A young mapping company needs a fixed-wing survey drone that takes off and lands vertically. Its crews map pipelines, river valleys and open mines from farm tracks and forest clearings, where there is no runway. It wants the first six aircraft with paying users within nine months, then 40 a year.

Two people bring the aircraft in a long van and rig it on site, with petrol and a mains charger at hand. The usual sensor is a twin-lens mapping camera that looks straight down: body 150 x 110 x 76 mm, 1.5 kg, lenses 42 mm across and 84 mm apart, four M4 threads at 120 x 84 mm. Heavier sensors will follow. The aircraft works in full sun and showers, from -10 to 40 °C. The crew must be able to stop every propeller without coming within reach of a blade.

The maker is a light-aircraft workshop with machining, sheet metal, composite lay-up, thermoforming, woodwork, printing, welding and electronics benches. Its suppliers cast, mould, forge and extrude.

| Target or limit | Value |
|---|---|
| Take-off mass | 120 kg at most |
| Payload | 20 kg |
| Time in the air with that payload | 4 h |
| Hover in each flight | 4 min in all |
| Highest site | 1,500 m at 30 °C |
| Flight load | 3.8 g |
| Landing | 1.5 m/s, rotors still holding two thirds of the weight |
| Rigged, blades in any position | 5.6 m wide, 3.9 m long |
| Longest item in the van | 3.4 m |
| Cost to make, without sensor | 60,000 dollars |
| Tooling for the first batch | 80,000 dollars |

---

**Four hours rule out batteries for cruise**

I take 32 m/s as cruise and assume a lift-to-drag ratio of 10. Drag is then 120 x 9.81 / 10 = 118 N, or 3.8 kW. A propeller at 70% needs 5.4 kW on its shaft. Four hours of that is 21.6 kWh. Lithium packs at 170 Wh/kg would weigh about 127 kg, more than the whole aircraft, so cruise runs on petrol. At 0.5 kg/kWh it burns 2.7 kg an hour.

Hover needs high power for minutes, which suits batteries. Four 6S 30 Ah packs in series give 88.8 V and weigh 15.6 kg. At 280 A, four fifths of their charge lasts 30 x 0.8 / 280 h = 5.1 minutes.

**Separate lift and cruise, on two booms**

Tilting rotors would avoid carrying 11 kg of idle lift motors, controllers and propellers in cruise. They would also need pivots that hold a loaded rotor, a generator of over 5 kW and a hard transition to prove within nine months. I keep four fixed lift rotors and one pusher.

A tractor engine would blow its exhaust past the lenses. A pusher on a single tail boom would cut through the boom. Two booms, 1,750 mm apart, leave room for a 762 mm pusher and carry both the rotors and the tail.

The lift propellers are 38 in. The rear discs end about 60 mm ahead of the fins' leading edges. A 42 in propeller would leave under 10 mm.

**Formed sheet over metal beams**

Carbon laminate would be lighter. It also needs a mould and skilled hours for each large skin, and the cost and tooling aims leave little room for either. I use 24 vacuum-formed ABS skins: 1.5 mm on the pod, 1.2 on wing and tail and 1.0 on the booms. Pod and boom halves have 1.5° of draft. Aluminium inside carries the main loads. This choice costs mass, as the check shows.

The other families also need little tooling:
- Frames and most ribs are laser-cut plywood.
- Most beams are sawn 6061 sections, drilled in jigs.
- Tips, fairings and feet are printed PA12.
- The tank is rotomoulded HDPE.

**The front rotors set the lift motors**

Loaded, the centre of gravity lies 135 mm behind the wing's leading edge. The front pair, 760 mm ahead of that edge, takes 1,020 / 1,915 = 53% of the weight, or 313 N each. The bought 147 mm motors are rated for 30 kgf (294 N), so at full mass they hover 7% over that.

Their rated torque is 17 N m and their peak 31. At 4,700 rpm I estimate 510 to 590 N of thrust for 23 to 29 N m. Each motor has a 200 A controller.

**Wing and booms**

The wing has 2.2 m² and flies at a lift coefficient of about 0.85. At 3.8 g each outer panel lifts 1.33 kN at 0.73 m from its joint, or 0.97 kN m. The 34 x 54 x 2.5 mm joiner has a section modulus of 5,990 mm³, so it bears 162 MPa; 6061-T6 yields at about 276.

Each boom is a 30 x 60 x 2 mm tube. A rotor at 550 N, 937 mm ahead of the first wing bolt, bends it with 515 N m. That gives about 100 MPa.

**A pod that hangs by metal**

Two girders run along the pod: tubes above and below a 1.5 mm braced web. Each web rises to two beams under the wing and is screwed to their ends. At 3.8 g I estimate 3.5 kN a side on the front beam. The lever to the wing bolt is 100 mm and 12 mm of width remains beside the thread: 350 N m / 1,800 mm³ = 194 MPa. In 6061 that is 0.7 of yield before any factor, so these beams are 7075.

The tank lies close to the centre of gravity, so fuel burn hardly moves the balance. The packs sit in the nose and balance engine and tail.

The pusher engine is a bought 16 kW twin with a 500 W generator. It gives 15 N m rated and 20 peak; cruise at 7,500 rpm would need 7. Rubber mounts hold it off a plywood firewall faced with stainless sheet. Air enters through four 44 mm holes in each flank and leaves through two ducts over the cylinders.

The camera stands on gel mounts: 4 x 3.5 N/mm under 1.5 kg gives 15 Hz, well below the engine's 125 Hz. Stiffer mounts under its plate are for 20 kg.

**Legs without wheels**

A clearing needs no wheels. Each pair of legs is one 60 x 10 mm bar of 7075, bent cold at 18 thicknesses, which strains it 2.7%. The clamp bolts pass beside the bar, so no hole weakens it where it bends most. Nylon feet slide outward and let it spring.

I estimate 5.6 g on landing, or 1.65 kN a foot if all four share it equally. At 0.25 m from the clamp that is about 410 MPa against a yield of about 500. The foot's slide lengthens that lever, but friction of 0.3 on its sole takes off more. The rear feet, nearer the centre of gravity, may take an eighth more.

**Seven equal servos**

At 32 m/s and 20° an aileron needs about 627 Pa x 1.02 m x 0.1² x 0.25 = 1.6 N m. The servo is rated 2 N m and stalls at 6. The elevator needs about 2.1 N m and has two servos. A rudder and the throttle need about 0.5 each. One type serves all.

Wing and tail are straight-faced ahead of their trailing edges, so the control surfaces' skins are flat sheet and need no mould.

**Current and petrol kept apart**

The packs' 50 mm² leads carry 5.6 A/mm² in hover. They feed a 500 A fuse, a contactor and four 150 A branch fuses, then a 16 mm² pair to each controller. A plywood wall divides cells and switchgear from the tank, and a phenolic bulkhead divides the tank from the engine. Leads cross in sealed ways. A half-litre header tank traps air ahead of the shut-off valve.

Two separate stop circuits, one for lift and one for the engine, each have a hand switch and a transistor that the crew commands by radio. From a distance those transistors rely on the radio link and the autopilot. A stop receiver on the supply board, with its own hand transmitter, bypasses both: it opens each circuit by a separate contact, on command only, because a lost signal must not stop the propellers in flight. The crew tries it before each take-off; switching the avionics off closes the contacts again.

**Building and rigging**

Girders, frames, floors and wing beams come first, then firewall, shells and legs. Tank, packs and camera follow through the top, and the engine goes on from behind. The nose hatch comes off with five screws for service, and the camera lifts straight out.

With its packs out the aircraft stands safely only on slopes up to about 10°, so the van carries two telescopic struts, 400 to 560 mm long. Before the packs come out, one is strapped under each boom at its last former, about 480 mm above the ground. That puts the rear support 1 m farther aft. The strut's head is a padded cradle as wide as the boom and bears on its lower corners, because the former ends above the cables and the skin under them is only 1 mm thick. Each strut has a red streamer, so that it comes off before flight.

On site the centre wing takes four M8 bolts. Each boom rises into its lugs, mates its plug blind and takes four M6 screws. The stabilizer fits between the booms. Each outer panel's joiner slides 300 mm into the centre wing's main spar and takes one lock screw.

**Check against the brief**

- Take-off mass 120 kg: missed with the payload and time asked for, which make about 129 kg; held only by carrying less. The empty budget was 83 kg; I estimate 93 plus 5 of cables. To lift 20 kg for 4 h within the limit, those 98 kg have to come down to 120 - 20 - 11 = 89, stronger front motors included. As drawn, the wing's skins and spars weigh only about 5 + 5 kg, so carbon there is just the first saving to work out: pod, booms and tail have to lose mass too, and carbon's moulds and hours may break the cost and tooling limits.
- 20 kg for 4 h: missed. With 20 kg aboard, 2 kg of fuel remains, about 45 minutes. Four hours leaves 11 kg of payload, and a full tank 6 kg.
- Hover 4 min: missed at full mass, where the front motors run over their rated thrust. The packs last 5.1 by calculation at sea level, about 4.6 in the thin air at 1,500 m; to be tested.
- 1,500 m at 30 °C: missed at full mass, where the front motors run over their rated thrust as they do at sea level. Air at 0.79 of sea-level density leaves about 1.4 times the front rotors' share; to be tested.
- 3.8 g: to be tested. The wing tubes' worst estimate is 170 MPa, in the main spar where its doubler ends.
- Landing: to be tested. The sum assumes four equal feet; a touchdown on one pair has to be worked out.
- Rigged size: met, 5.03 m wide of 5.6 allowed and 3.47 m long of 3.9, with a blade pointing forward.
- Longest item: met, a boom with its fin at about 3.05 m of 3.4, once its front propeller is off or turned across; pointing forward, a blade makes it 3.47 m.
- Camera: met for fit in body, threads and lens width; the buyer has yet to confirm the 126 mm lens length drawn. Its view through two 50 mm holes in the belly is to be tested.
- Remote stop: to be tested. The stop receiver needs neither the radio link nor the autopilot, but it sits between metal girders, and its range has no figure yet. If a trial on the complete aircraft falls short, the aerial must move outside.
- Weather: to be tested. The lift motors are open, the holes under the camera have no glass, and hot skins may ripple under load. The holes need windows and the motors a proven rain rating; the skins' stiffness when hot and the packs' hover time at -10 °C have to be worked out.
- Cost and tooling: not costed; parts, hours and moulds must be priced before release. Sheet skins, stock sections and one servo type serve them.
- Six aircraft in nine months, then 40 a year: not shown; it needs a plan of bench hours and suppliers' lead times.
- Rigging by two people: to be tested, once the pod's carried mass is worked out.

Two more weak spots: at full mass the front lift motors hover 7% over their rated thrust, and in hover only the pusher draws cooling air. Cylinder temperatures in a hot hover are still to be calculated; the ducts may need a fan. The front pair needs motors rated above 313 N, by a margin still to be worked out, which may add mass.

Open points, not yet in the model that follows:
- Stronger front motors hold up its release.
- The lighter airframe holds it up too, since the brief asks for 4 h with 20 kg.
- The two boom struts and the windows for the camera's holes are still to be drawn.

design.py (build123d, millimetres) builds the pieces and their assembly, and ends with product, the parts list, where each made piece names the folder of its shop programs. Its other words: bodies: what moves as one, the first standing still; joins: how the copies of a body hold; joints: a tree, each at 0 in the pose drawn; loops: pins that close a linkage; cables: drawn only; order: each copy with the way it comes from, and how far; show: about six seconds of the product at work; carries: the load of its use; yearly: how many are made in a year; spec: the ratings, loads, sizes and flows of such a product; drives: what moves each axis; tools: tool points with their payload; balances: it walks, flies, swims or balances. Part 1 of 6:

FILE: design.py
"""Twin-boom petrol VTOL survey aircraft of the 120 kg class.

Sizes are in the aircraft's own frame: x along the span (+x is its left), y aft from the wing's leading edge, z up from the
wing's chord plane. STAND sets that frame on its four feet.
"""

import math
from bisect import bisect
from collections import namedtuple
from functools import cache
from itertools import accumulate

from build123d import *


# Skins
SKIN = 1.2
POD_WALL, BOOM_WALL = 1.5, 1.0  # fairings: girders and beams inside carry the loads
BOND = 0.2  # epoxy between a skin and what it is bonded to
SEAM = 0.1  # epoxy between two cut faces
RIM = 0.08  # half the bond line between two half shells
GAP = 1.0  # round hatches and covers
DRAFT = math.tan(math.radians(1.5))
OVERRUN, SKIRT = 20, 6  # how far a shell's inside runs on past its ends and its parting
PLY, LEAD_IN, KEY_HOLE_D = 6, 0.5, 15

# Pod. Rows: y, half width, keel, crown, widest line, fullness below and above it (2 is an ellipse)
POD = (
    (-1023, 9, -260, -242, -251, 2, 2),
    (-1016, 35, -277, -226, -251, 2, 2),
    (-996, 73, -298, -200, -249, 2.2, 2.1),
    (-920, 143, -337, -120, -235, 2.6, 2.3),
    (-780, 204, -366, -17, -215, 3.1, 2.5),
    (-600, 238, -375, 58, -197, 3.5, 2.7),
    (-420, 242, -376, 82, -185, 3.8, 2.9),
    (-200, 238, -375, 69, -180, 3.9, 3.1),
    (0, 231, -374, 55, -180, 3.9, 3.7),
    (100, 227, -372, 53, -180, 3.9, 5),
    (250, 220, -366, 41, -180, 3.9, 5),
    (450, 207, -349, 16, -180, 3.9, 4.8),
    (735, 170, -314, -40, -180, 3.7, 4),
)
NOSE_Y, POD_END = -1022, 715
HATCH_FRONT, HATCH_REAR, HATCH_Z = -922, 100, -139
NOSE_CORNER_R, CORNER_R = 12, 3  # in the pod's openings
COVER_FRONT, COVER_Z = 503, -64  # rear cover
HATCH_SCREWS = ((-667, -125), (-70, -125))  # y, z on each side
COVER_SCREW, NOSE_SCREW_Y = (610, -54), -912
LUG, SEAL, SEAL_END = (24, 52, 12), (14, 2), -50
PITOT_Z, PITOT_TIP, PITOT_D = -251, -1072, 7
STATIC_AT, STATIC_PORT = (-360, -215), (14, 5, 12)  # y and z on both flanks, where they run parallel; flange, stem and length

# Inside the pod
FRAME_T, FIREWALL_T, SHIELD_T = 9, 12, 0.3
NOSE_FRAME_Y, FIREWALL_Y = -700, 706
LONGERON, LONGERON_X, LONGERON_TOP, SILL_TOP = (20, 15, 1.2), 164, -285, -142  # the lower and the upper chord of each girder
GIRDER_T, BEARER_T, BRACE_W, POST_W, BEARER_TOP, BEARER_END = 1.5, 2, 14, 20, -88, -268
GIRDER_X, BEARER_X = LONGERON_X + LONGERON[0] / 2 + SEAM, LONGERON_X - LONGERON[0] / 2 - SEAM - BEARER_T  # their inboard faces
SILL_X, GIRDER_BOTTOM = GIRDER_X + GIRDER_T + SEAM + LONGERON[0] / 2, LONGERON_TOP - LONGERON[1]
BRACKET, BRACKET_LENGTH, BRACKET_HOLE, BRACKET_WALL_BOLTS, BRACKET_SIDE_BOLTS, FIREWALL_BRACKET_Z = (20, 20, 2), 134, 12, (-52, 0, 52), (-26, 26), -178
FLOOR_Z, FLOOR_HALF, FUEL_WALL_TOP = LONGERON_TOP + PLY, GIRDER_X - 0.3, -32
WALL_SEAL, WALL_SEAL_ROOM, FLOOR_RIB, FLOOR_RIB_Y = (12, 6), 4, 40, 80  # the foam over the fuel wall is squeezed by a third
LEAD_TOP = FUEL_WALL_TOP + WALL_SEAL_ROOM - WALL_SEAL[1]  # the leads lie in the wall's notches, just under the foam
SEAT, SEAT_X, SEAT_TOP, SEAT_BOLT_X, SEAT_BOLT_Z = (2 * GIRDER_X, 20, 30), 75, -28, (115, 140), -47  # the two beams that the pod hangs by
HANGER_TOP, HANGER_BOLT_Z, HANGER_HOLE_D, HANGER_WINDOW_D, RELIEF_D = -26, (-38, -52), 6.1, 70, 8  # each girder's web rises to the ends of both beams
TANK, TANK_R, TANK_WALL, SWELL = (340, 375, 200), 25, 3, 3  # filled to 22 of its 23.4 litres, so that the petrol can expand; tank and cells have room to swell
SWAGE_R, SWAGE_DEEP = 20, 6
FILLER, PICKUP, BUNG_D, CLUNK, CLUNK_D = (-90, 112), (-85, 240), 25, (70, 30), 22
VENT, VENT_END = (-140, 388), 50  # the vent's hose leaves the belly here and follows the right rear leg for so many degrees of its knee
HEADER, HEADER_Z, HEADER_SCREW, HEADER_NIPPLE, HEADER_POST_W = (130, 70, 62), -200, 73, (20, 35, 8), 30  # half a litre; its nipples: across, out, long
DRAINS, DRAIN_X, DRAIN_D = (-440, -30, 195, 356, 414, 520), 20, 6
SWITCHES_Y, CHARGE_Y, PANEL_Z, COUPLING_Z = (-210, -170, -130), -250, -221, -58  # on the right side: master, lift and ignition
PACK, PACK_Y, PACK_GAP, PACK_SWELL, TERMINAL_Y, TERMINAL_H = (65, 217, 120), -544, 4, 8, 93, 12
STRAP_W, STRAP_T, STRAP_R, STRAP_TOE = 25, 2.5, 3, 9.5
PAD_L, PAD_T, PAD_ROOM = 120, 8, 5.5  # foam, squeezed by 31%
SIDE_PAD_L, SIDE_PAD_T, PACK_PAD_L, PAD_FREE, CLEAT = 40, 4.5, 90, 1.5, (100, 9)  # these pads are half as thick again as their room
PACK_STRAPS, TANK_STRAP_Y = (PACK_Y - 60, PACK_Y + 60), 70
STOP, STOP_LENGTH, STOP_SCREW_X = (30, 30, 2), 240, 100
CAMERA, CAMERA_Y, LENS_X, LENS_D, WINDOW_D = (150, 110, 76), -180, 42, 42, 50
PAYLOAD_PLATE, DAMPER_D, DAMPER_H, DAMPER_AT = (220, 150, 3), 20, 20, (95, 60)
CAMERA_MOUNT, LENS_L = (12, 18), 126  # the plate's bobbins are for a payload of 20 kg; the camera rests on gel, at 15 Hz
RIVET_NUT_D, RIVET_NUT_FLANGE = 6, 1
SILL_SEAT = SILL_TOP + RIVET_NUT_FLANGE
TRAY, TRAY_Y, TRAY_SCREW_Y = (392, 120, 4), -325, 48
TRAY_Z = SILL_SEAT + TRAY[2]
BAR, BAR_AT, BAR_STUDS, BAR_SCREW_X = (160, 20, 6), (-88, -296), (-48, -24, 0, 24, 48), 70
LUG_PALM, LUG_REACH, LUG_BARREL, GUARD_H = 2.5, 13, 16, 12
CONTACTOR_AT, FUSE_AT, FUSE_BLOCK_AT, FUSE_BLOCK_EAR = (-40, -355), (95, -358), (85, -296), 68
MONITOR, MONITOR_AT, MONITOR_STUD, MONITOR_EAR = (60, 34, 24), (-130, -360), 20, 37
BOARD, BOARD_MIDDLE, BOARD_Z, BOARD_LIFT = (214, 96, 1.6), -17, -150, 10
BOARD_HOLES = ((85, 43), (85, -43), (0, 16), (0, -16), (-119, 43), (-119, -43))
RECEIVER, RECEIVER_AT = (50, 34, 14), (36, 0)  # the stop receiver lies on the board, between its sockets
SOCKETS = {
    **{name: (56 - 28 * k, 37) for k, name in enumerate(("left aileron", "left boom", "throttle", "right boom", "right aileron"))},
    **{"signals": (56, -39), "autopilot A": (28, -39), "autopilot B": (8, -39), "camera": (-20, -37), "radio": (-44, -37)},
    **{"generator": (-117, 11), "backup": (-117, -11), "backup charge": (-76, 39), "monitor": (-76, -41)},
    **{name: (80, 27 - 17 * k) for k, name in enumerate(("ignition", "ignition switch", "lift switch", "contactor"))},
}
BACKUP, BACKUP_AT, ALTIMETER, ALTIMETER_AT, AIRSPEED, AIRSPEED_AT = (140, 50, 55), (-50, -366.5), (80, 56, 22), (100, -366), (40, 20, 12), (146, -678)
AUTOPILOT, RADIO, AUTOPILOT_AT, RADIO_AT = (94, 50, 28), (110, 50, 20), (146, -180), (-146, -180)

# Cooling air: a scoop on each flank, high above the belly's drains, feeds the bay ahead of the firewall, and a duct from there blows through each cylinder's fins
SCOOP_X, SCOOP_Y, SCOOP_Z, SCOOP_DEEP, SCOOP_WALL, SCOOP_FLANGE = 228, (545, 690), (-240, -130), 60, 1.6, 12
INLETS, INLET_D = [(y, z) for y in (580, 636) for z in (-211, -159)], 44
AIR_DUCT, AIR_DUCT_X, AIR_DUCT_LENGTH, BAFFLE_T = (70, 1.2), 96, 80, 0.8
BAFFLE_LEAD_Z, BAFFLE_HOSE_Z = -130, -95

# Legs: each pair is one bow of flat bar, straight under the belly, then bent down; a shoe on each end is the foot
LEG_W, LEG_T, LEG_RUN, LEG_R, LEG_TURN, LEG_SHIN = 60, 10, 158, 185, 81, 116
LEGS = ((-276, -381), (454, -356))  # y and top face of the front and the rear pair
LEG_BOLT_X, LEG_BOLT_Y, SPACER_D, SPACER_H, CLAMP_SLEEVE_D = 120, 36, 14, 30, 10
SADDLE, LEG_PAD_T, LEG_PAD_ROOM = (20, 88, 6), 3, 2.4  # the bow rocks between rubber pads, squeezed by 20%
LEG_BEAM, LEG_BEAM_LENGTH, LEG_BEAM_BOLTS = (92, 35, 3), 266, (-100, 0, 100)
SOLE_AT, SOLE_R, SOLE_ANGLES = (18, -14), 40, (-38, 20)  # a rocker: its lowest point from the bar's end, its radius, heel and toe
TOE_T, TOE_R, INSTEP_R, FOOT_LIP = 4, 15, 30, (2, 14)
FOOT_CHEEK, FOOT_PLAY, FOOT_SCREW_AT = (4.5, 30), 0.3, (15, 20)

# Sections. Each face of a foil: nose factor, where its straight run starts, and that run's slope
WING_TOP, WING_BOTTOM = (0.21, 0.68, 0.212), (0.23, 0.45, 0.076)
TAIL_FOIL, FIN_FOIL = (0.165, 0.38, 0.09), (0.15, 0.3, 0.082)

# Wing
CHORD, CENTRE_HALF = 500, 908
PANEL_X, PANEL_SPAN, TIP_LE, TIP_CHORD, DIHEDRAL = 910, 1505, 14, 340, 0.55
TIP = ((0, 0, 340, 1, 0), (24, 4, 334, 0.98, -1), (47, 24, 310, 0.92, -5), (68, 68, 257, 0.86, -15), (85, 133, 180, 0.8, -27), (97, 205, 98, 0.8, -36))  # out, leading edge, chord, thickness, droop
SADDLE_Y, BOOM_SLOT_Y = 76, 372
WING_COVER = (242, 170, 345)  # width, from y, to y
WING_COVER_SCREWS, ROOT_RIB_X, ROOT_RIB_T = (235, 300), 110, 6
PUCK_Y, PUCK_D, PUCK_Z, HELIX_X, HELIX_Y, HELIX_D, HELIX_TOP = 380, 54, 40, 845, 293, 20, 104

# Inside the wing
MAIN_SPAR, MAIN_SPAR_Y, MAIN_SPAR_Z = (40, 60, 2.8), 195, 13.5  # width, height, wall
REAR_SPAR, REAR_SPAR_Y, REAR_SPAR_Z = (25, 30, 2), 327.5, 9.5
JOINER, JOINER_REACH, JOINER_BOLTS, LOCK_X = (34, 54, 2.5), 300, (950, 1060, 1170), 660
JOINER_Z = MAIN_SPAR_Z - (MAIN_SPAR[1] - 2 * MAIN_SPAR[2] - JOINER[1]) / 2
CHANNEL_W, CHANNEL_T, CHANNEL_R, CHANNEL_ROOT, CHANNEL_TIP = 26, 2, 6, 62, 38
CENTRE_RIBS, PANEL_RIBS, FALSE_RIBS, RIB_T = (128, 300, 470, 640, 830), (914, 1200, 1500, 1780, 2100, PANEL_X + PANEL_SPAN - 3.5), (1040, 1350, 1640), 4
STRINGER, CENTRE_STRINGERS, NOSE_STRIP = (4, 8), (58, 112, 167, 223, 286, 349, 410), (12, 7)
PANEL_STRINGERS, SHORT_STRINGERS = ((0.11, 0.11), (0.2, 0.23), (0.29, 0.355), (0.46, 0.51)), ((0.57, 0.59), (0.68, 0.67))  # share of the chord at root and tip
BOOM_PLUG, BOOM_PLUG_Y, BOOM_PLUG_EAR, BOOM_PLUG_Z, SHELF_Z, SOCKET_SCREW_Y = (30, 56), 108, 35, -17, 22, 18
POWER_ENTRY, JOINER_NOSE, GLUE_HOLE_D, GLUE_HOLES = (134, 192, 64, 106), (14, 20), 4, (-160, 0, 160)
BOOM_RIB_T, LUG_BOLTS, LUG_BOTTOM = 4, (177, 213, 317, 353), -86
WING_BOLT_HOLE, WING_SPACER_D, DOUBLER_HALF, BLOCK_L, BLOCK_R, ANTENNA_PLATE_T = 9, 20, 220, 30, 3, 6
DOWEL_AT, DOWEL_D, PLUG_AT, PLUG_D, PLUG_FLATS, PLUG_FLANGE = (385, 8), 12, (265, 15), 16, 14, (22, 1.5)

# Booms, in their own middle plane
BOOM_X, BOOM_HALF, BOOM_TOP = 875, 33, -26
FRONT_BOOM = (
    (-780, 28, -119, -27, -70, 2.6, 4),
    (-730, 31, -125, -27, -73, 3.2, 4.6),
    (-660, 33, -131, -26.5, -78, 4.4, 5),
    (-600, 33, -134, -26, -80, 5, 5),
    (-130, 33, -134, -26, -80, 5, 5),
    (-70, 33, -134, -23, -80, 5, 5),
    (-25, 33, -134, 1, -80, 5, 6),
    (20, 33, -134, 28, -80, 5, 7),
    (76, 33, -134, 43, -80, 5, 8),
    (165, 33, -134, 50, -80, 5, 8),
)
REAR_BOOM = (
    (125, 33, -134, 10, -80, 5, 7),
    (430, 33, -134, 10, -80, 5, 6),
    (520, 33, -134, 1, -80, 5, 5.6),
    (610, 33, -134, -20, -80, 5, 5),
    (680, 33, -134, -26, -80, 5, 5),
    (1500, 33, -134, -26, -80, 5, 5),
    (1580, 33, -135, -23, -80, 4.4, 4.2),
    (1645, 32.5, -137, 19, -80, 3.8, 2.9),
    (1720, 31, -145, 38, -80, 3, 2.6),
    (1800, 28.5, -175, 42, -80, 2.3, 2.6),
    (1900, 23, -242, 42, -80, 2, 2.6),
    (1980, 14.5, -268, 42, -80, 2, 2.6),
    (2090, 2, -270, 36, -80, 2, 2.6),
)
BOOM_NOSE, BOOM_SEAM, BOOM_END, FIN_SEAT_Z = -758, 145, 2070, 15
BEAM, BEAM_Z, BEAM_ENDS = (30, 60, 2), -70, (-784, 1845)
FORMERS, FORMER_BOTTOM = (-570, -180, 700, 1020, 1300, 1470), -92
SLEEVE_D, STAB_BOSS_D = 10, 24

# Lift stations
ROTORS_Y, ROTOR_ANGLES = (-760, 1155), (30, -41, -48, 54)  # left front, left rear, right front, right rear
MOTOR_D, MOTOR_BASE, MOTOR_H, MOTOR_SEAT, MOTOR_HOLES = 147, 11, 60, 84, (40, 15)
MOTOR_PLATE_D, MOTOR_PLATE_T = 113, 8
MOTOR_ANGLE, MOTOR_ANGLE_LENGTH, MOTOR_BOLT_Y, MOTOR_BOLT_Z = (32, 32, 4), 46, 12, -57
CUP = ((59, -38), (46, -78), (36, -108), (25, -122), (0, -127))  # radius, z
CUP_WALL, CUP_SCREWS, CHEEK_BOTTOM = 2.2, (-60, 0, 60), -100
LIFT_BLADE = ((8, 36, 0, 0.3), (32, 38, 0, 0.28), (70, 54, 18, 0.17), (120, 78, 24, 0.11), (200, 84, 18, 0.09), (290, 70, 12.5, 0.09), (380, 51, 9.5, 0.09), (445, 35, 8.5, 0.1), (473, 23, 8, 0.1), (483, 9, 8, 0.2))  # radius, chord, angle, thickness
LIFT_HUB, LIFT_CIRCLE, CLAMP_T = (56, 14), 32, 3
ESC, ESC_Y, ESC_Z, ESC_POSTS, ESC_LIFT = (210, 74, 28), (-375, 860), -85, ((-97, -56), (-97, -86), (97, -56), (97, -86)), 20
ESC_SEAM, ESC_RIBS = 58, (16, 7)
ESC_LEADS, ESC_LEAD_Z = (-25, 0, 25), -111

# Tail
STAB_LE, STAB_CHORD, STAB_Z, STAB_HALF = 1560, 370, -52, 830
STAB_TUBE, STAB_TUBE_Y, STAB_BOLTS, STAB_CABLE_Y, STAB_RIBS, STAB_END_T = (30, 1.5), 102, (52, 155), 195, (-420, -140, 140, 420), 10
STAB_STRINGERS, STAB_REAR_STRINGER, STAB_SERVO_BAY = (70, 130, 178), 228, (515, 652)  # the rear one is broken where the servos lie
FIN_CANT, FIN_KNEE, FIN_LIFT = 18, 10, 12
FIN_LE, FIN_CHORD, FIN_SPAN, FIN_TIP_LE, FIN_SWEEP = 1648, 406, 315, 1988, 25
FIN_CAP = ((0, 0, 1), (12, 18, 0.96), (23, 50, 0.86), (31, 88, 0.66), (35, 120, 0.45))  # up, leading edge aft, thickness
FIN_POSTS, FIN_POST_R, FIN_RIB_AT, FIN_CABLE_Y = (1760, 1820), 64, 70, 1885
FIN_POST, FIN_POST_HOLE, FIN_PIN_D = (15.875, 1.5), 16, 5  # 5/8 in tube
FIN_FLANGE, FIN_SPAR, FIN_SPAR_ENDS, FIN_WEB_FROM, FIN_STRIP_ENDS = (12, 6), 0.26, (0.3, 302), 105, (8, 444)  # the spar's place is a share of the chord
FIN_PIN_Z, FIN_SPACER, HORN_TENON = -55, (10, 10), (32, 40)  # the rear post's screw lies flush in the boom's side; the rudder's horn shows in its outer skin

# Control surfaces: the hinge's distance from the trailing edge, and the ailerons' two ends along the span
TAIL_HINGE, AILERON_HINGE, AILERON_X = 80, 100, (1400, PANEL_X + PANEL_SPAN - 3)
KNUCKLE, HINGE_LEG, HINGE_PIN, SPAR_DEEP, CONTROL_RIB_T, HORN_T = 3.5, 24, 6, 10, 4, 3
HINGE_NECK, HINGE_AXLE = (2.4, 4.4), 2.5
HORN, PUSHROD, THROTTLE_ROD = 30, 84, 57
SERVO, SERVO_FROM, SERVO_HOLES = (72, 46, 22), (6, -12), ((14, -6), (14, 28), (70, -6), (70, 28))
SERVO_COVER_T, RAIL, RAIL_X, RAIL_SCREWS = 1.5, (18, 52, 9), (-18, 92), (-5, 29)

ENGINE_Z, PUSHER_Y, PUSHER_ANGLE = -134, 915, 47
ISOLATOR, ISOLATOR_AT, ENGINE_PLATE_T, ENGINE_BOLTS, GENERATOR_L = (25, 25), (95, 72), 6, 40, 36
ENGINE_PLATE_Y = FIREWALL_Y + FIREWALL_T / 2 + SHIELD_T + ISOLATOR[1]
ENGINE_Y = ENGINE_PLATE_Y + ENGINE_PLATE_T + GENERATOR_L
CYLINDER_Y, CYLINDER_STAGGER, INTAKE_Z, THROTTLE_X, THROTTLE_Z = 838, 8, -76, 50, -46
FILTER_D, FILTER_Z, CARBURETTOR_SCREWS, HOSE_WAY = 84, (-28, 57), ((17.5, 11.5), (-17.5, -11.5)), (-58, -66)
PUSHER_BLADE = ((8, 44, 0, 0.55), (34, 46, 0, 0.52), (70, 54, 27, 0.3), (120, 66, 25, 0.2), (190, 70, 17, 0.14), (260, 60, 12.5, 0.12), (330, 41, 10, 0.11), (370, 24, 9, 0.11), (381, 10, 9, 0.2))
PUSHER_HUB, PUSHER_CIRCLE = (60, 30), 34
CONE_H, CONE_LAND, CONE_TIP_D, CONE_BORE, CONE_POCKET_D = 44, 8, 16, 10.2, 10
MUFFLER_BOLTS, EXHAUST_D = (16, 20), 24


# ---------------------------------------------------------------- places and plain shapes

X, Y, Z = Vector(1, 0, 0), Vector(0, 1, 0), Vector(0, 0, 1)
Bore = namedtuple("Bore", "at along d depth tap", defaults=[0])
sin, cos, tan = (lambda degrees, f=f: f(math.radians(degrees)) for f in (math.sin, math.cos, math.tan))


def frame(origin, x, y):
    return Location(Plane(origin, x_dir=x, z_dir=x.cross(y)))


def axis(origin, z):
    return Location(Plane(origin, z_dir=z))


def spot(place, *point):
    return (place * Pos(*point)).position


def heading(place, *vector):
    return spot(place, *vector) - place.position


def across(v):
    return Vector(-v.X, v.Y, v.Z)


def pair(*places):
    """The left places, then the right ones, for a piece that is symmetric about its XZ plane."""
    return [*places, *(frame(across(p.position), across(heading(p, X)), -across(heading(p, Y))) for p in places)]


def flat_pair(*places):
    """The same for a piece that is symmetric about its XY plane."""
    return [*places, *(frame(across(p.position), across(heading(p, X)), across(heading(p, Y))) for p in places)]


def corners(a, b):
    return [(i * a, j * b) for i in (1, -1) for j in (1, -1)]


def circle_of(d, count):
    return [(d / 2 * cos(360 * k / count), d / 2 * sin(360 * k / count)) for k in range(count)]


def block(x0, x1, y0, y1, z0, z1):
    return Solid.make_box(abs(x1 - x0), abs(y1 - y0), abs(z1 - z0), Plane((min(x0, x1), min(y0, y1), min(z0, z1))))


def pin(start, along, d, length):
    return Solid.make_cylinder(d / 2, length, Plane(start, z_dir=along))


def drill(bores):
    """A tapped hole is drawn at its major diameter."""
    add([pin(Vector(b.at) - Vector(b.along), b.along, b.tap or b.d, b.depth + 1) for b in bores], mode=Mode.SUBTRACT)


def through_plate(points, d, thickness):
    return [Bore((x, y, thickness / 2), -Z, d, thickness + d / 2 + 1) for x, y in points]


def patch(x0, x1, y0, y1, radius=0, mode=Mode.ADD):
    with Locations(((x0 + x1) / 2, (y0 + y1) / 2)):
        if radius:
            RectangleRounded(abs(x1 - x0), abs(y1 - y0), radius, mode=mode)
        else:
            Rectangle(abs(x1 - x0), abs(y1 - y0), mode=mode)


def rounds(points, d, mode=Mode.SUBTRACT):
    with Locations(*points):
        Circle(d / 2, mode=mode)


def smooth(curve, count):
    """A spline along curve(0) to curve(1)."""
    ends = [(curve(1e-4) - curve(0)) * 1e4, (curve(1) - curve(1 - 1e-4)) * 1e4]
    return Edge.make_spline([curve(k / count) for k in range(count + 1)], ends, parameters=[k / count for k in range(count + 1)], scale=False)


def closed(edges, *points):
    """The edges, and straight lines from their end through the points back to their start."""
    path = [edges[-1] @ 1, *points, edges[0] @ 0]
    return Wire([*edges, *(Edge.make_line(a, b) for a, b in zip(path, path[1:]))])


def solve(f, low, high):
    """Where the rising function f passes zero."""
    for _ in range(40):
        low, high = ((low + high) / 2, high) if f((low + high) / 2) < 0 else (low, (low + high) / 2)
    return (low + high) / 2


# ---------------------------------------------------------------- pod and boom surfaces


@cache
def fairing(rows):
    """Distance along the outline at each row, and slopes that never overshoot the rows."""
    steps = [math.hypot(b[0] - a[0], max(abs(v - u) for u, v in zip(a[1:4], b[1:4]))) for a, b in zip(rows, rows[1:])]
    rates = [[(v - u) / h for u, v in zip(a, b)] for a, b, h in zip(rows, rows[1:], steps)]
    inner = [[2 * p * q / (p + q) if p * q > 0 else 0 for p, q in zip(a, b)] for a, b in zip(rates, rates[1:])]
    return [0, *accumulate(steps)], [rates[0], *inner, rates[-1]]


def row_at(rows, run):
    runs, slopes = fairing(rows)
    k = min(max(bisect(runs, run) - 1, 0), len(rows) - 2)
    h = runs[k + 1] - runs[k]
    t = (run - runs[k]) / h
    return [(1 + 2 * t) * (1 - t) ** 2 * a + t * (1 - t) ** 2 * h * p + t * t * (3 - 2 * t) * b + t * t * (t - 1) * h * q for a, b, p, q in zip(rows[k], rows[k + 1], slopes[k], slopes[k + 1])]


def run_at(rows, y):
    return solve(lambda run: row_at(rows, run)[0] - y, 0, fairing(rows)[0][-1])


def inside(rows, run, angle, crown_draft=DRAFT):
    """A point of the shell's inner face, and its outward normal. Angle: -90 at the keel, 0 on the widest line, 90 at the crown."""
    wall = POD_WALL if rows is POD else BOOM_WALL

    def point(run, angle):
        y, half, keel, crown, mid, low, top = row_at(rows, run)
        high, n, lean = (crown - mid, top, crown_draft * min(max(top - 2.6, 0), 1)) if sin(angle) > 0 else (mid - keel, low, DRAFT)
        r = (abs(cos(angle)) ** n + abs(sin(angle)) ** n) ** (-1 / n)
        x = (half - wall) * r * cos(angle)
        return Vector(x, y, mid + (high - wall - lean * abs(x)) * r * sin(angle))

    here = point(run, angle)
    return here, (point(run + 0.01, angle) - here).cross(point(run, angle + 0.01) - point(run, angle - 0.01)).normalized()


def ring(rows, run, out, angles=(-89.98, 89.98), crown_draft=DRAFT):
    """The section of the surface that lies `out` from the inner face."""
    shift = out * sum(inside(rows, run, a, crown_draft)[1].Y for a in (-60, -20, 20, 60)) / 4

    def curve(t):
        point, n = inside(rows, run, angles[0] + t * (angles[1] - angles[0]), crown_draft)
        return point + Vector(n.X, 0, n.Z) * ((out - shift * n.Y) / (1 - n.Y**2)) + Y * shift

    return smooth(curve, 28)


def stations(rows, y0, y1):
    a, b = run_at(rows, y0 - OVERRUN), run_at(rows, y1 + OVERRUN)
    count = min(max(round((b - a) / 22), 6), 64)
    return [a + (b - a) * k / count for k in range(count + 1)]


@cache
def half_hull(rows, y0, y1, out):
    """The +x half, which runs on past its ends and, with draft, past its parting."""
    sections = [ring(rows, run, out) for run in stations(rows, y0, y1)]
    return Solid.make_loft([closed([e], e @ 1 + Vector(-SKIRT, 0, 0.3), e @ 0 + Vector(-SKIRT, 0, -0.3)) for e in sections])


@cache
def dome(y0, y1, out, crown_draft):
    """The pod above its widest line, from side to side."""
    return Solid.make_loft([closed([ring(POD, run, out, (0, 180), crown_draft)]) for run in stations(POD, y0, y1)])


def bulkhead(rows, y, thickness, crown_draft=DRAFT):
    """The outline (x, z) of a flat plate that is bonded into the shell at y."""
    ends = [run_at(rows, y + way * thickness / 2) for way in (-1, 1)]

    def curve(t):
        spots = [p - Vector(n.X, 0, n.Z).normalized() * BOND for p, n in (inside(rows, run, -89.98 + 179.96 * t, crown_draft) for run in ends)]
        p = min(spots, key=lambda p: math.hypot(p.X, p.Z - row_at(rows, ends[0])[4]))
        return Vector(p.X, p.Z)

    half = smooth(curve, 28)
    other = half.mirror(Plane.YZ)
    return Face(Wire([half, Edge.make_line(half @ 1, across(half @ 1)), other, Edge.make_line(across(half @ 0), half @ 0)]))


def on_skin(rows, y, z, crown_draft=DRAFT):
    """The point of the inner face at y and z on the +x side, and its normal."""
    run = run_at(rows, y)
    return inside(rows, run, solve(lambda a: inside(rows, run, a, crown_draft)[0].Z - z, -90, 90), crown_draft)


def pod_place(y, z):
    """On the pod's outside: Z along the normal, Y up the wall."""
    point, n = on_skin(POD, y, z)
    sideways = Z.cross(n).normalized()
    return frame(point + n * POD_WALL, sideways, n.cross(sideways))


# ---------------------------------------------------------------- wing and tail sections


def ordinate(shape, u):
    nose, flat, slope = shape
    if u >= flat:
        return slope * (1 - u)
    mean, end = (slope * (1 - flat) - nose * flat**0.5) / flat, -slope - nose / (2 * flat**0.5)
    return nose * u**0.5 + (2 * mean - end) * u + (end - mean) / flat * u * u


def two_arcs(a, way_a, b, way_b):
    reach = solve(lambda d: 2 * d - (b - a - (way_a + way_b) * d).length, 0, (b - a).length)
    first = Edge.make_tangent_arc(a, way_a, (a + b + (way_a - way_b) * reach) / 2)
    return first, Edge.make_tangent_arc(first @ 1, first % 1, b)


def foil(shape, sign, le, chord, out, sweep=0, thick=1):
    """One face of a section in (y, z), `out` from the skin's inside: the nose in tangent arcs, then the straight run to the trailing edge."""

    def raw(t):
        u = shape[1] * t * t
        return Vector(le + chord * u, sign * thick * chord * ordinate(shape, u))

    def knot(t):
        way = (raw(t + 1e-6) - raw(t - 1e-6)).normalized() if t else Vector(0, sign)
        return raw(t) + Vector(-sign * way.Y, sign * way.X) * out * math.hypot(1, way.Y * sweep), way

    knots = [knot(t) for t in (0, 0.15, 0.35, 0.62, 1)]
    end = knots[-1][0]
    return [*(arc for a, b in zip(knots, knots[1:]) for arc in two_arcs(*a, *b)), Edge.make_line(end, end + Vector(le + chord, 0) - raw(1))]


def section(top, bottom, le, chord, out, tail=None, sweep=0, thick=1):
    """A whole section; one that lies inside the skins ends where it is 3 thick."""
    tail = le + chord if tail is None else tail
    faces = []
    for shape, sign in ((top, 1), (bottom, -1)):
        *nose, run = foil(shape, sign, le, chord, out, sweep, thick)
        end = min(tail, le + chord - (3 - 2 * out) / (top[2] + bottom[2])) if out < 0 else tail
        faces.append([*nose, Edge.make_line(run @ 0, run @ 0 + (run @ 1 - run @ 0) * ((end - (run @ 0).X) / ((run @ 1).X - (run @ 0).X)))])
    upper, lower = faces
    return Wire([*upper, Edge.make_line(upper[-1] @ 1, lower[-1] @ 1), *lower[::-1]])


@cache
def half_wing(shape, sign, root, tip, out):
    """One side of a panel between two stations (x, leading edge, chord), run on past its ends and its parting."""
    span, sections = tip[0] - root[0], []
    for t in (-OVERRUN / span, 1 + OVERRUN / span):
        x, le, chord = (a + (b - a) * t for a, b in zip(root, tip))
        *nose, run = foil(shape, sign, le, chord, out, (tip[1] - root[1]) / span)
        edges = [*nose, Edge.make_line(run @ 0, run @ 1 + (run % 1) * 8)]
        tail, head = edges[-1] @ 1, nose[0] @ 0
        sections.append(Plane.YZ.offset(x) * closed(edges, Vector(tail.X + 1, -sign * SKIRT), Vector(head.X - 0.3, -sign * SKIRT)))
    return Solid.make_loft(sections, ruled=True)


def wing_skin(shape, sign, root, tip, y0, y1):
    """Adds one skin between its two stations, from y0 to y1."""
    add(half_wing(shape, sign, root, tip, SKIN))
    add(block(root[0], tip[0], y0, y1, sign * RIM, sign * 100), mode=Mode.INTERSECT)
    add(half_wing(shape, sign, root, tip, 0), mode=Mode.SUBTRACT)


def on_wing(y):
    """On the centre wing's upper face: the point (y, z) and the normal."""
    z = CHORD * ordinate(WING_TOP, y / CHORD)
    n = Vector(0, z - CHORD * ordinate(WING_TOP, (y + 0.01) / CHORD), 0.01).normalized()
    return Vector(0, y, z) + n * SKIN, n


# ---------------------------------------------------------------- the panels' own frames

CENTRE = ((-CENTRE_HALF, 0, CHORD), (CENTRE_HALF, 0, CHORD))
PANEL = ((0, 0, CHORD), (PANEL_SPAN, TIP_LE, TIP_CHORD))
STAB = ((GAP / 2 - STAB_HALF, 0, STAB_CHORD), (STAB_HALF - GAP / 2, 0, STAB_CHORD))
FIN = ((0, 0, FIN_CHORD), (FIN_SPAN, FIN_TIP_LE - FIN_LE, FIN_CHORD + FIN_SPAN * tan(FIN_SWEEP) - (FIN_TIP_LE - FIN_LE)))
PANEL_AT = Pos(PANEL_X, 0, 0) * Rot(0, -DIHEDRAL, 0)
STAB_AT = Pos(0, STAB_LE, STAB_Z)
FIN_UP = Vector(sin(FIN_CANT), 0, cos(FIN_CANT))
FIN_AT = frame(Vector(BOOM_X, FIN_LE, FIN_KNEE) + FIN_UP * FIN_LIFT, FIN_UP, Y)

# A control surface. hinge: in its panel's frame, X along the hinge line from the surface's middle, Y aft, Z across.
# wedge: half the angle at the trailing edge. skew: of its ends. face: the side that the servo lies on.
Control = namedtuple("Control", "hinge chord wedge skew length bevel hinges ribs horns face")


def control(panel, top, bottom, chord, ends, bevel, hinges, ribs, horns, face):
    (x0, le0, c0), (x1, le1, c1) = panel
    edge = Vector(x1 - x0, le1 + c1 - le0 - c0, 0).normalized()
    upper, lower = (math.degrees(math.atan(s[2] / edge.X)) for s in (top, bottom))
    aft = Z.cross(edge) * cos((upper - lower) / 2) - Z * sin((upper - lower) / 2)
    start = Vector(x0, le0 + c0, 0) - aft * chord
    middle = start + edge * ((sum(ends) / 2 - start.X) / edge.X)
    return Control(frame(middle, edge, aft), chord, (upper + lower) / 2, math.degrees(math.asin(edge.Y)), (ends[1] - ends[0]) / edge.X, bevel, hinges, ribs, horns, face)


AILERON = control(PANEL, WING_TOP, WING_BOTTOM, AILERON_HINGE, [x - PANEL_X for x in AILERON_X], 10, (-460, -140, 140, 460), (-250, 250), ((0, -1),), -1)
ELEVATOR = control(STAB, TAIL_FOIL, TAIL_FOIL, TAIL_HINGE, (4 - STAB_HALF, STAB_HALF - 4), 7, (-770, -470, -100, 100, 470, 770), (-400, -130, 130, 400), ((620, -1), (-620, 1)), -1)
RUDDER = control(FIN, FIN_FOIL, FIN_FOIL, TAIL_HINGE, (2, FIN_SPAN + FIN_CAP[-1][0]), 7, (-160, -20, 120), (), ((-92, -1),), 1)


def wedge_z(c, y):
    """Half the room between the skins at y behind the hinge."""
    return (c.chord - y) * tan(c.wedge)


def on_wedge(c, sign, x, ahead, out, toward=1):
    """In the hinge's frame: `ahead` of the trailing edge along one face and `out` from the skin's inside. X along the hinge, Y aft."""
    aft, normal = Vector(0, cos(c.wedge), -sign * sin(c.wedge)), Vector(0, sin(c.wedge), sign * cos(c.wedge))
    return frame(Vector(x, c.chord, 0) - aft * ahead + normal * out, X * toward, aft)


def servo_place(c, horn, out=SKIN - SERVO[2] / 2):
    """The servo lies one pushrod ahead of the hinge, flush with the skin, so that arm and horn stay parallel."""
    depth = c.chord * sin(c.wedge) + SKIN - SERVO[2] / 2
    return on_wedge(c, c.face, horn[0], c.chord * cos(c.wedge) + math.sqrt(PUSHROD**2 - depth**2), out, horn[1])


def hinge_y(c, x, z, behind):
    """In the panel's frame: y of the plane that lies `behind` the hinge line."""
    aft, origin = heading(c.hinge, Y), spot(c.hinge, 0, behind, 0)
    return origin.Y - (aft.X * (x - origin.X) + aft.Z * (z - origin.Z)) / aft.Y


def servo_openings(c):
    """Adds to a sketch in the panel's frame: each servo's opening and the holes for its cover's screws."""
    for horn in c.horns:
        place = c.hinge * servo_place(c, horn, SKIN)
        (x, y), (length, width, _) = SERVO_FROM, SERVO
        outline = [spot(place, a, b, 0) for a, b in ((-7, y - 5), (x + length + 3, y - 5), (x + length + 3, y + width + 4), (-7, y + width + 4))]
        sharp = Face(Wire.make_polygon([(p.X, p.Y) for p in outline]))
        add(sharp.fillet_2d(3.5, sharp.vertices()))
        rounds([(p.X, p.Y) for p in (spot(place, a, b, 0) for a in RAIL_X for b in RAIL_SCREWS)], 7, Mode.ADD)


# ================================================================ pod

NOSE_LUG = inside(POD, run_at(POD, NOSE_SCREW_Y), 90, 0)
LUGS_AT = [frame(NOSE_LUG[0] + NOSE_LUG[1] * POD_WALL, X, NOSE_LUG[1].cross(X)), *(pod_place(*at) for at in (*HATCH_SCREWS, COVER_SCREW))]
WHIP_AT = pod_place(62, -243)
STATICS_AT = pair(pod_place(*STATIC_AT))
*SWITCHES_AT, CHARGE_AT, COUPLING_AT = FITTINGS_AT = [pair(pod_place(y, z))[1] for y, z in (*((y, PANEL_Z) for y in (*SWITCHES_Y, CHARGE_Y)), (FILLER[1], COUPLING_Z))]
LEG_BOLTS = [(LEG_BOLT_X, y + way * LEG_BOLT_Y, top) for y, top in LEGS for way in (-1, 1)]


def through(place, d, depth=6):
    return Bore(place.position, -heading(place, Z), d, depth)


def wing_seat(y1):
    """The line (y, z) on which pod and booms end under the wing."""
    *nose, run = foil(WING_BOTTOM, -1, 0, CHORD, SKIN + 1.5)
    a, b = run @ 0, run @ 1
    return [*nose[2:], Edge.make_line(a, a + (b - a) * ((y1 - a.X) / (b.X - a.X)))]


def pod_opening():
    """Seen from the side: the openings for hatch, wing and rear cover."""
    step, front = COVER_FRONT - GAP, -SKIN
    seat = wing_seat(step)
    with BuildSketch() as opening:
        add(Face(closed(seat, Vector(step, 150), Vector(front, 150), Vector(front, (seat[0] @ 0).Y))))
        patch(HATCH_FRONT - GAP, HATCH_FRONT / 2, HATCH_Z - GAP, 180, NOSE_CORNER_R)
        patch(HATCH_FRONT + 100, front, HATCH_Z - GAP, 180, CORNER_R)
        patch(step, POD_END + 60, COVER_Z - GAP, 180, CORNER_R)
        rounds([(front - 2.8, HATCH_Z - GAP + 2.8), (step + 2.8, COVER_Z - GAP + 2.8)], 8, Mode.ADD)  # room for the covers' square corners
    return opening.sketch


def pod_bores(side):
    belly = [(x, y, SPACER_D + 2) for x, y, _ in LEG_BOLTS] + [(LENS_X, CAMERA_Y, WINDOW_D)] + [(-VENT[0], VENT[1], 7)] * (side < 0)
    belly += [(DRAIN_X, y, DRAIN_D) for y in DRAINS]
    inlets = [Bore((side * (on_skin(POD, y, z)[0].X + POD_WALL + 6), y, z), -X * side, INLET_D, 14) for y, z in INLETS]
    keel = lambda x, y: inside(POD, run_at(POD, y), solve(lambda a: inside(POD, run_at(POD, y), a)[0].X - x, -90, 0))[0].Z - POD_WALL
    fittings = [through(WHIP_AT, 6.5)] if side > 0 else [through(p, 12.5) for p in FITTINGS_AT]
    return [*(Bore((side * x, y, keel(x, y) - 5), Z, d, 13) for x, y, d in belly), *inlets, *fittings, through(STATICS_AT[side < 0], STATIC_PORT[1] + 0.2)]


@cache
def pod_half():
    with BuildPart() as half:
        add(half_hull(POD, NOSE_Y, POD_END, POD_WALL))
        add(block(RIM, 300, NOSE_Y, POD_END, -400, 100), mode=Mode.INTERSECT)
        add(half_hull(POD, NOSE_Y, POD_END, 0), mode=Mode.SUBTRACT)
        extrude(Plane.YZ * pod_opening(), amount=300, both=True, mode=Mode.SUBTRACT)
    return half.part


@cache
def make_pod_shell(side):
    with BuildPart() as shell:
        add(pod_half())
        if side < 0:
            mirror(about=Plane.YZ, mode=Mode.REPLACE)
        drill(pod_bores(side))
    return shell.part


def hatch_outline():
    """Seen from above; its tongue lies over the wing's leading edge and follows it a gap away."""
    nose = Wire(foil(WING_TOP, 1, 0, CHORD, SKIN + GAP)[:-1])
    shoulder = [on_skin(POD, p.X, p.Y, 0)[0] for p in (nose.position_at(s, PositionMode.LENGTH) for s in range(0, 135, 9))]
    back, corner = shoulder[0].Y, on_skin(POD, HATCH_FRONT + NOSE_CORNER_R, HATCH_Z, 0)[0]
    with BuildSketch() as outline:
        with BuildLine():
            chin = TangentArc((40, HATCH_FRONT - 0.5), (corner.X, corner.Y + 2), tangent=(1, 0))
            Polyline(chin @ 1, chin @ 1 + (chin % 1) * 220, (320, back), (shoulder[0].X + 6, back))
            Spline((shoulder[0].X + 6, back), *[(p.X, p.Y) for p in shoulder[1:]])
            Polyline((shoulder[-1].X, shoulder[-1].Y), (0, shoulder[-1].Y), (0, HATCH_FRONT - 0.5), chin @ 0)
        make_face()
        mirror(about=Plane.YZ)
    return outline.sketch


HATCH_BORES = [through(p, 4.5) for p in (LUGS_AT[0], *pair(*LUGS_AT[1:3]))]
COVER_BORES = [through(p, 4.5) for p in pair(LUGS_AT[3])]


@cache
def make_nose_hatch():
    with BuildPart() as hatch:
        add(dome(HATCH_FRONT, HATCH_REAR, POD_WALL, 0))
        add(block(-300, 300, HATCH_FRONT, HATCH_REAR, HATCH_Z, 120), mode=Mode.INTERSECT)
        add(dome(HATCH_FRONT, HATCH_REAR, 0, 0), mode=Mode.SUBTRACT)
        extrude(hatch_outline(), amount=200, both=True, mode=Mode.INTERSECT)
        drill(HATCH_BORES)
    return hatch.part


@cache
def make_rear_cover():
    with BuildPart() as cover:
        add(dome(COVER_FRONT, POD_END, POD_WALL, DRAFT))
        add(block(-300, 300, COVER_FRONT, POD_END, COVER_Z, 120), mode=Mode.INTERSECT)
        add(dome(COVER_FRONT, POD_END, 0, DRAFT), mode=Mode.SUBTRACT)
        drill(COVER_BORES)
    return cover.part


@cache
def seal_band(width, thick):
    """Lies on the inside of the pod's left half, along the middle of the hatch's seam."""
    nose, level = run_at(POD, HATCH_FRONT - GAP / 2), HATCH_Z - GAP / 2
    chin = [inside(POD, nose, solve(lambda a: x - inside(POD, nose, a)[0].X, 0, 90)) for x in (LUG[0] / 2 + 1, 35, 58)]
    seam = chin + [on_skin(POD, y, level) for y in (-914, -898, -875, -845, -810, *range(-770, SEAL_END + 1, 45))]
    sections = []
    for k, (point, n) in enumerate(seam):
        up = n.cross(seam[min(k + 1, len(seam) - 1)][0] - seam[max(k - 1, 0)][0]).normalized()
        sections.append(Wire.make_polygon([point + up * (way * width / 2) - n * deep for way, deep in ((1, SEAL[1] - thick), (1, thick), (-1, thick), (-1, SEAL[1] - thick))]))
    return Solid.make_loft(sections, ruled=True)


@cache
def make_hatch_seal(side):
    """Stuck to the pod's rim; its free half lies against the inside of the hatch"""
    with BuildPart() as seal:
        add(seal_band(*SEAL))
        if side < 0:
            mirror(about=Plane.YZ, mode=Mode.REPLACE)
    return seal.part


def scoop_outline(inset):
    """Seen from above."""
    (front, back), lip, low = SCOOP_Y, SCOOP_X - inset, SCOOP_X - SCOOP_DEEP
    bowl = Edge.make_tangent_arc(Vector(lip, front + 40), Y, Vector(low, back - 1.2 * inset))
    return Plane.XY.offset(SCOOP_Z[0] + inset) * Face(closed([bowl], Vector(low - 10, back - 1.2 * inset), Vector(low - 10, front - inset), Vector(lip, front - inset)))


@cache
def make_air_scoop(side):
    """Its flanges are bonded to the pod's flank"""
    flank, (low, high) = lambda out: half_hull(POD, *SCOOP_Y, POD_WALL + SEAM + out), SCOOP_Z
    with BuildPart() as scoop:
        add(block(SCOOP_X - SCOOP_DEEP - 20, SCOOP_X, SCOOP_Y[0], SCOOP_Y[1] + 8, low - SCOOP_FLANGE, high + SCOOP_FLANGE))
        add(flank(SCOOP_WALL), mode=Mode.INTERSECT)
        extrude(scoop_outline(0), amount=high - low, dir=Z)
        extrude(scoop_outline(SCOOP_WALL), amount=high - low - 2 * SCOOP_WALL, dir=Z, mode=Mode.SUBTRACT)
        add(flank(0), mode=Mode.SUBTRACT)
        if side < 0:
            mirror(about=Plane.YZ, mode=Mode.REPLACE)
    return scoop.part


@cache
def make_hatch_lug(k, side=1):
    """Bonded inside the pod's rim; it reaches up behind the hatch and takes its screw"""
    place, (width, length, depth) = LUGS_AT[k], LUG
    y = round(place.position.Y)
    with BuildPart() as lug:
        with BuildSketch(Plane.XY.offset(-POD_WALL - depth)):
            patch(-width / 2, width / 2, 9 - length, 9, 4)
        extrude(amount=depth + 4)
        add(place.inverse() * dome(y - 30, y + 30, -BOND, DRAFT if k == 3 else 0), mode=Mode.INTERSECT)
        if k in (1, 2):
            add(place.inverse() * seal_band(SEAL[0] + 1, SEAL[1] + 0.3), mode=Mode.SUBTRACT)
        drill([Bore((0, 0, 0), -Z, 5, 20)])
        if side < 0:
            mirror(about=Plane.XZ, mode=Mode.REPLACE)
    return lug.part


# ================================================================ wing skins

NOTCH_X = BOOM_X - BOOM_HALF - GAP / 2


def centre_openings(sign):
    with BuildSketch() as openings:
        for side in (1, -1):
            patch(side * NOTCH_X, side * (CENTRE_HALF + 40), -40, SADDLE_Y + GAP if sign > 0 else BOOM_SLOT_Y, 5.5)
        if sign > 0:
            width, y0, y1 = WING_COVER
            patch(-width / 2, width / 2, y0, y1, 5.5)
            rounds([(side * HELIX_X, HELIX_Y) for side in (1, -1)], HELIX_D + 2, Mode.ADD)
            rounds([(0, PUCK_Y)], 12, Mode.ADD)
        else:  # ways for cables, spacers and lock screws
            for side in (1, -1):
                patch(side * POWER_ENTRY[0], side * POWER_ENTRY[1], *POWER_ENTRY[2:], 8)
            patch(-50, 50, 235, 295, 12)
            rounds([(side * SEAT_X, y) for side in (1, -1) for y in (MAIN_SPAR_Y, REAR_SPAR_Y)], WING_SPACER_D + 2, Mode.ADD)
            rounds([(side * LOCK_X, MAIN_SPAR_Y) for side in (1, -1)], KEY_HOLE_D, Mode.ADD)
    return openings.sketch


@cache
def make_centre_skin(sign):
    with BuildPart() as skin:
        wing_skin(WING_TOP if sign > 0 else WING_BOTTOM, sign, *CENTRE, -10, CHORD + 0.5)
        extrude(centre_openings(sign), amount=120, both=True, mode=Mode.SUBTRACT)
    return skin.part


COVER_ARC = Edge.make_three_point_arc(*(Vector(y, CHORD * ordinate(WING_TOP, y / CHORD)) for y in (WING_COVER[1] + GAP, sum(WING_COVER[1:]) / 2, WING_COVER[2] - GAP)))
COVER_R = 4.5

def on_cover(y):
    """On the wing cover's outer face, which is one arc along the wing's crown: the point and the normal."""
    centre, radius = COVER_ARC.arc_center, COVER_ARC.radius
    n = Vector(0, y - centre.X, math.sqrt(radius**2 - (y - centre.X) ** 2)) / radius
    return Vector(0, centre.X, centre.Y) + n * (radius + SKIN), n


WING_COVER_SCREWS_AT = pair(*(axis(point + X * ROOT_RIB_X, n) for point, n in map(on_cover, WING_COVER_SCREWS)))


@cache
def make_wing_cover():
    """Of metal, so that the wing's suction doesn't lift its front edge."""
    with BuildPart() as cover:
        outer = Edge.make_three_point_arc(*(Vector(p.Y, p.Z) for p, _ in (on_cover((COVER_ARC @ t).X) for t in (1, 0.5, 0))))
        extrude(Plane.YZ * Face(closed([COVER_ARC, Edge.make_line(COVER_ARC @ 1, outer @ 0), outer])), amount=WING_COVER[0] / 2 - GAP, both=True)
        fillet(cover.edges().sort_by(SortBy.LENGTH)[:4], COVER_R)
        chamfer(cover.faces().sort_by(SortBy.AREA)[-2:].edges(), 0.3)
        drill([through(p, 3.4) for p in WING_COVER_SCREWS_AT])
    return cover.part


def panel_openings(sign, side=1):
    """The trailing edge, the aileron's place and, underneath, its servo's."""
    edge = lambda x: CHORD - 1 + (TIP_LE + TIP_CHORD - CHORD) * x / PANEL_SPAN
    inner, outer, z = AILERON_X[0] - PANEL_X - 2, PANEL_SPAN + 30, 20 if sign > 0 else -8
    with BuildSketch() as openings:
        with BuildLine():
            notch = FilletPolyline((inner, edge(inner)), (inner, hinge_y(AILERON, inner, z, 0)), (outer, hinge_y(AILERON, outer, z, 0)), radius=3.5)
            Polyline(notch @ 1, (outer, CHORD + 40), (-30, CHORD + 40), (-30, edge(-30)), notch @ 0)
        make_face()
        if sign < 0:
            servo_openings(AILERON)
        if side < 0:
            mirror(about=Plane.YZ, mode=Mode.REPLACE)
    return openings.sketch


@cache
def make_panel_skin(sign, side):
    with BuildPart() as skin:
        wing_skin(WING_TOP if sign > 0 else WING_BOTTOM, sign, *PANEL, -10, CHORD + 5)
        extrude(panel_openings(sign), amount=120, both=True, mode=Mode.SUBTRACT)
        if side < 0:
            mirror(about=Plane.YZ, mode=Mode.REPLACE)
    return skin.part


TIP_TURN = Rot(0, 0, -25) * Rot(20, 65, 0)  # it lies from corner to corner of the printer's room


@cache
def make_wing_tip(side):
    with BuildPart() as tip:
        outline = lambda x, le, chord, thick, droop, out: Plane.YZ.offset(x) * (Pos(0, droop) * section(WING_TOP, WING_BOTTOM, le, chord, out, thick=thick))
        add(TIP_TURN * Solid.make_loft([outline(*row, SKIN) for row in TIP]))
        add(TIP_TURN * Solid.make_loft([outline(x - 1, le + 2 + x / 8, chord - 10 - x / 4, thick - x / 1000, droop, -1) for x, le, chord, thick, droop in TIP[:4]]), mode=Mode.SUBTRACT)
        if side < 0:
            mirror(about=Plane.YZ, mode=Mode.REPLACE)
    return tip.part


# ================================================================ tail skins


def stab_openings():
    with BuildSketch() as openings:
        servo_openings(ELEVATOR)
    return openings.sketch


@cache
def make_stab_skin(sign):
    with BuildPart() as skin:
        wing_skin(TAIL_FOIL, sign, *STAB, -10, STAB_CHORD - TAIL_HINGE)
        if sign < 0:
            extrude(stab_openings(), amount=120, both=True, mode=Mode.SUBTRACT)
    return skin.part


def fin_openings(inboard):
    with BuildSketch() as openings:
        ends = [(x, hinge_y(RUDDER, x, 0, 0)) for x in (-30, FIN_SPAN + 30)]
        Polygon(*ends, (ends[1][0], 700), (ends[0][0], 700), align=None)
        if inboard:
            servo_openings(RUDDER)
    return openings.sketch


@cache
def make_fin_skin(sign, inboard):
    with BuildPart() as skin:
        wing_skin(FIN_FOIL, sign, *FIN, -10, 600)
        extrude(fin_openings(inboard), amount=120, both=True, mode=Mode.SUBTRACT)
    return skin.part


@cache
def make_fin_cap():
    """Its spigot is bonded between the fin's skins."""
    (_, _, root_chord), (span, le, chord) = FIN
    edge = lambda up: le + chord + up * tan(FIN_SWEEP)
    with BuildPart() as cap:
        add(Solid.make_loft([Plane.YZ.offset(span + up + SEAM) * section(FIN_FOIL, FIN_FOIL, le + aft, edge(up) - le - aft, SKIN, thick=thick) for up, aft, thick in FIN_CAP]))
        spigot = [Plane.YZ.offset(span + up) * section(FIN_FOIL, FIN_FOIL, le * (1 + up / span), edge(up) - le * (1 + up / span), -BOND, sweep=le / span) for up in (-12, 0.5)]
        add(Solid.make_loft(spigot, ruled=True))
        split(bisect_by=Plane(spot(RUDDER.hinge, 0, -1, 0), z_dir=-heading(RUDDER.hinge, Y)))
    return cap.part


@cache
def make_stab_fairing(side):
    """Between the boom's side and the stabilizer's end, in the boom's frame."""
    gap = BOOM_X - STAB_HALF - GAP / 2
    with BuildPart() as root:
        extrude(Plane.YZ.offset(gap) * Face(Pos(STAB_LE, STAB_Z) * section(TAIL_FOIL, TAIL_FOIL, 0, STAB_CHORD, 3, STAB_CHORD - TAIL_HINGE)), amount=25, dir=-X)
        add(half_hull(REAR_BOOM, BOOM_SEAM, BOOM_END, BOOM_WALL + BOND), mode=Mode.SUBTRACT)
        drill([Bore((gap, STAB_LE + y, STAB_Z), -X, STAB_BOSS_D + 0.5, 30) for y in STAB_BOLTS])
        with BuildSketch(Plane.YZ):  # a finger reaches the elevator's plug from below
            patch(STAB_LE + STAB_CABLE_Y - 12, STAB_LE + STAB_CABLE_Y + 12, STAB_Z - 40, STAB_Z + 12, 10)
        extrude(amount=gap + 1, mode=Mode.SUBTRACT)
        if side > 0:
            mirror(about=Plane.YZ, mode=Mode.REPLACE)
    return root.part


# ================================================================ boom shells and motor fairings

PLATE_BOTTOM = BOOM_TOP - MOTOR_PLATE_T


def boom_openings(station, inboard):
    """Seen from the side: room for the motor plate and the wing, and the holes for screws and cables."""
    motor, esc = ROTORS_Y[station], ESC_Y[station]
    with BuildSketch() as openings:
        patch(motor - CUP[0][0] - 2, motor + CUP[0][0] + 2, PLATE_BOTTOM - 0.5, 60, 3.5)
        patch(motor - MOTOR_ANGLE_LENGTH / 2 - 3, motor + MOTOR_ANGLE_LENGTH / 2 + 3, PLATE_BOTTOM - MOTOR_ANGLE[2] - 1.5, 60, 3.5)
        if station == 0:
            patch(SADDLE_Y, BOOM_SEAM + 40, BOOM_TOP - 2, 90, 3.5)
        else:
            seat = wing_seat(CHORD - 4)
            add(Face(closed(seat, Vector(CHORD - 4, 60), Vector(0, 60))))
            patch(CHORD - 14, CHORD + 5, (seat[-1] @ 1).Y + 0.1, 60, 3.5)
            bolts = [(STAB_LE + y, STAB_Z) for y in STAB_BOLTS]
            if inboard:
                rounds(bolts, STAB_BOSS_D + 2, Mode.ADD)
                rounds([(STAB_LE + STAB_CABLE_Y, STAB_Z)], PLUG_D + 2, Mode.ADD)
            else:
                rounds([*bolts, *((y, BEAM_Z) for y in LUG_BOLTS)], KEY_HOLE_D, Mode.ADD)
                rounds([(FIN_POSTS[1], FIN_PIN_Z)], FIN_SPACER[0] + 2, Mode.ADD)
        if inboard:
            rounds([(esc + y, z) for y, z in ESC_POSTS], 10, Mode.ADD)
            rounds([(esc + y, ESC_LEAD_Z) for y in ESC_LEADS], 14, Mode.ADD)
            tips = [(motor + way * MOTOR_BOLT_Y, MOTOR_BOLT_Z) for way in (1, -1)]
            rounds([(y, z) for y, z in tips if y > BOOM_NOSE], 10, Mode.ADD)  # for the tips of the motor angles' screws, under the fairings
    return openings.sketch


BOOM_SHELLS = ((FRONT_BOOM, BOOM_NOSE, BOOM_SEAM), (REAR_BOOM, BOOM_SEAM, BOOM_END))
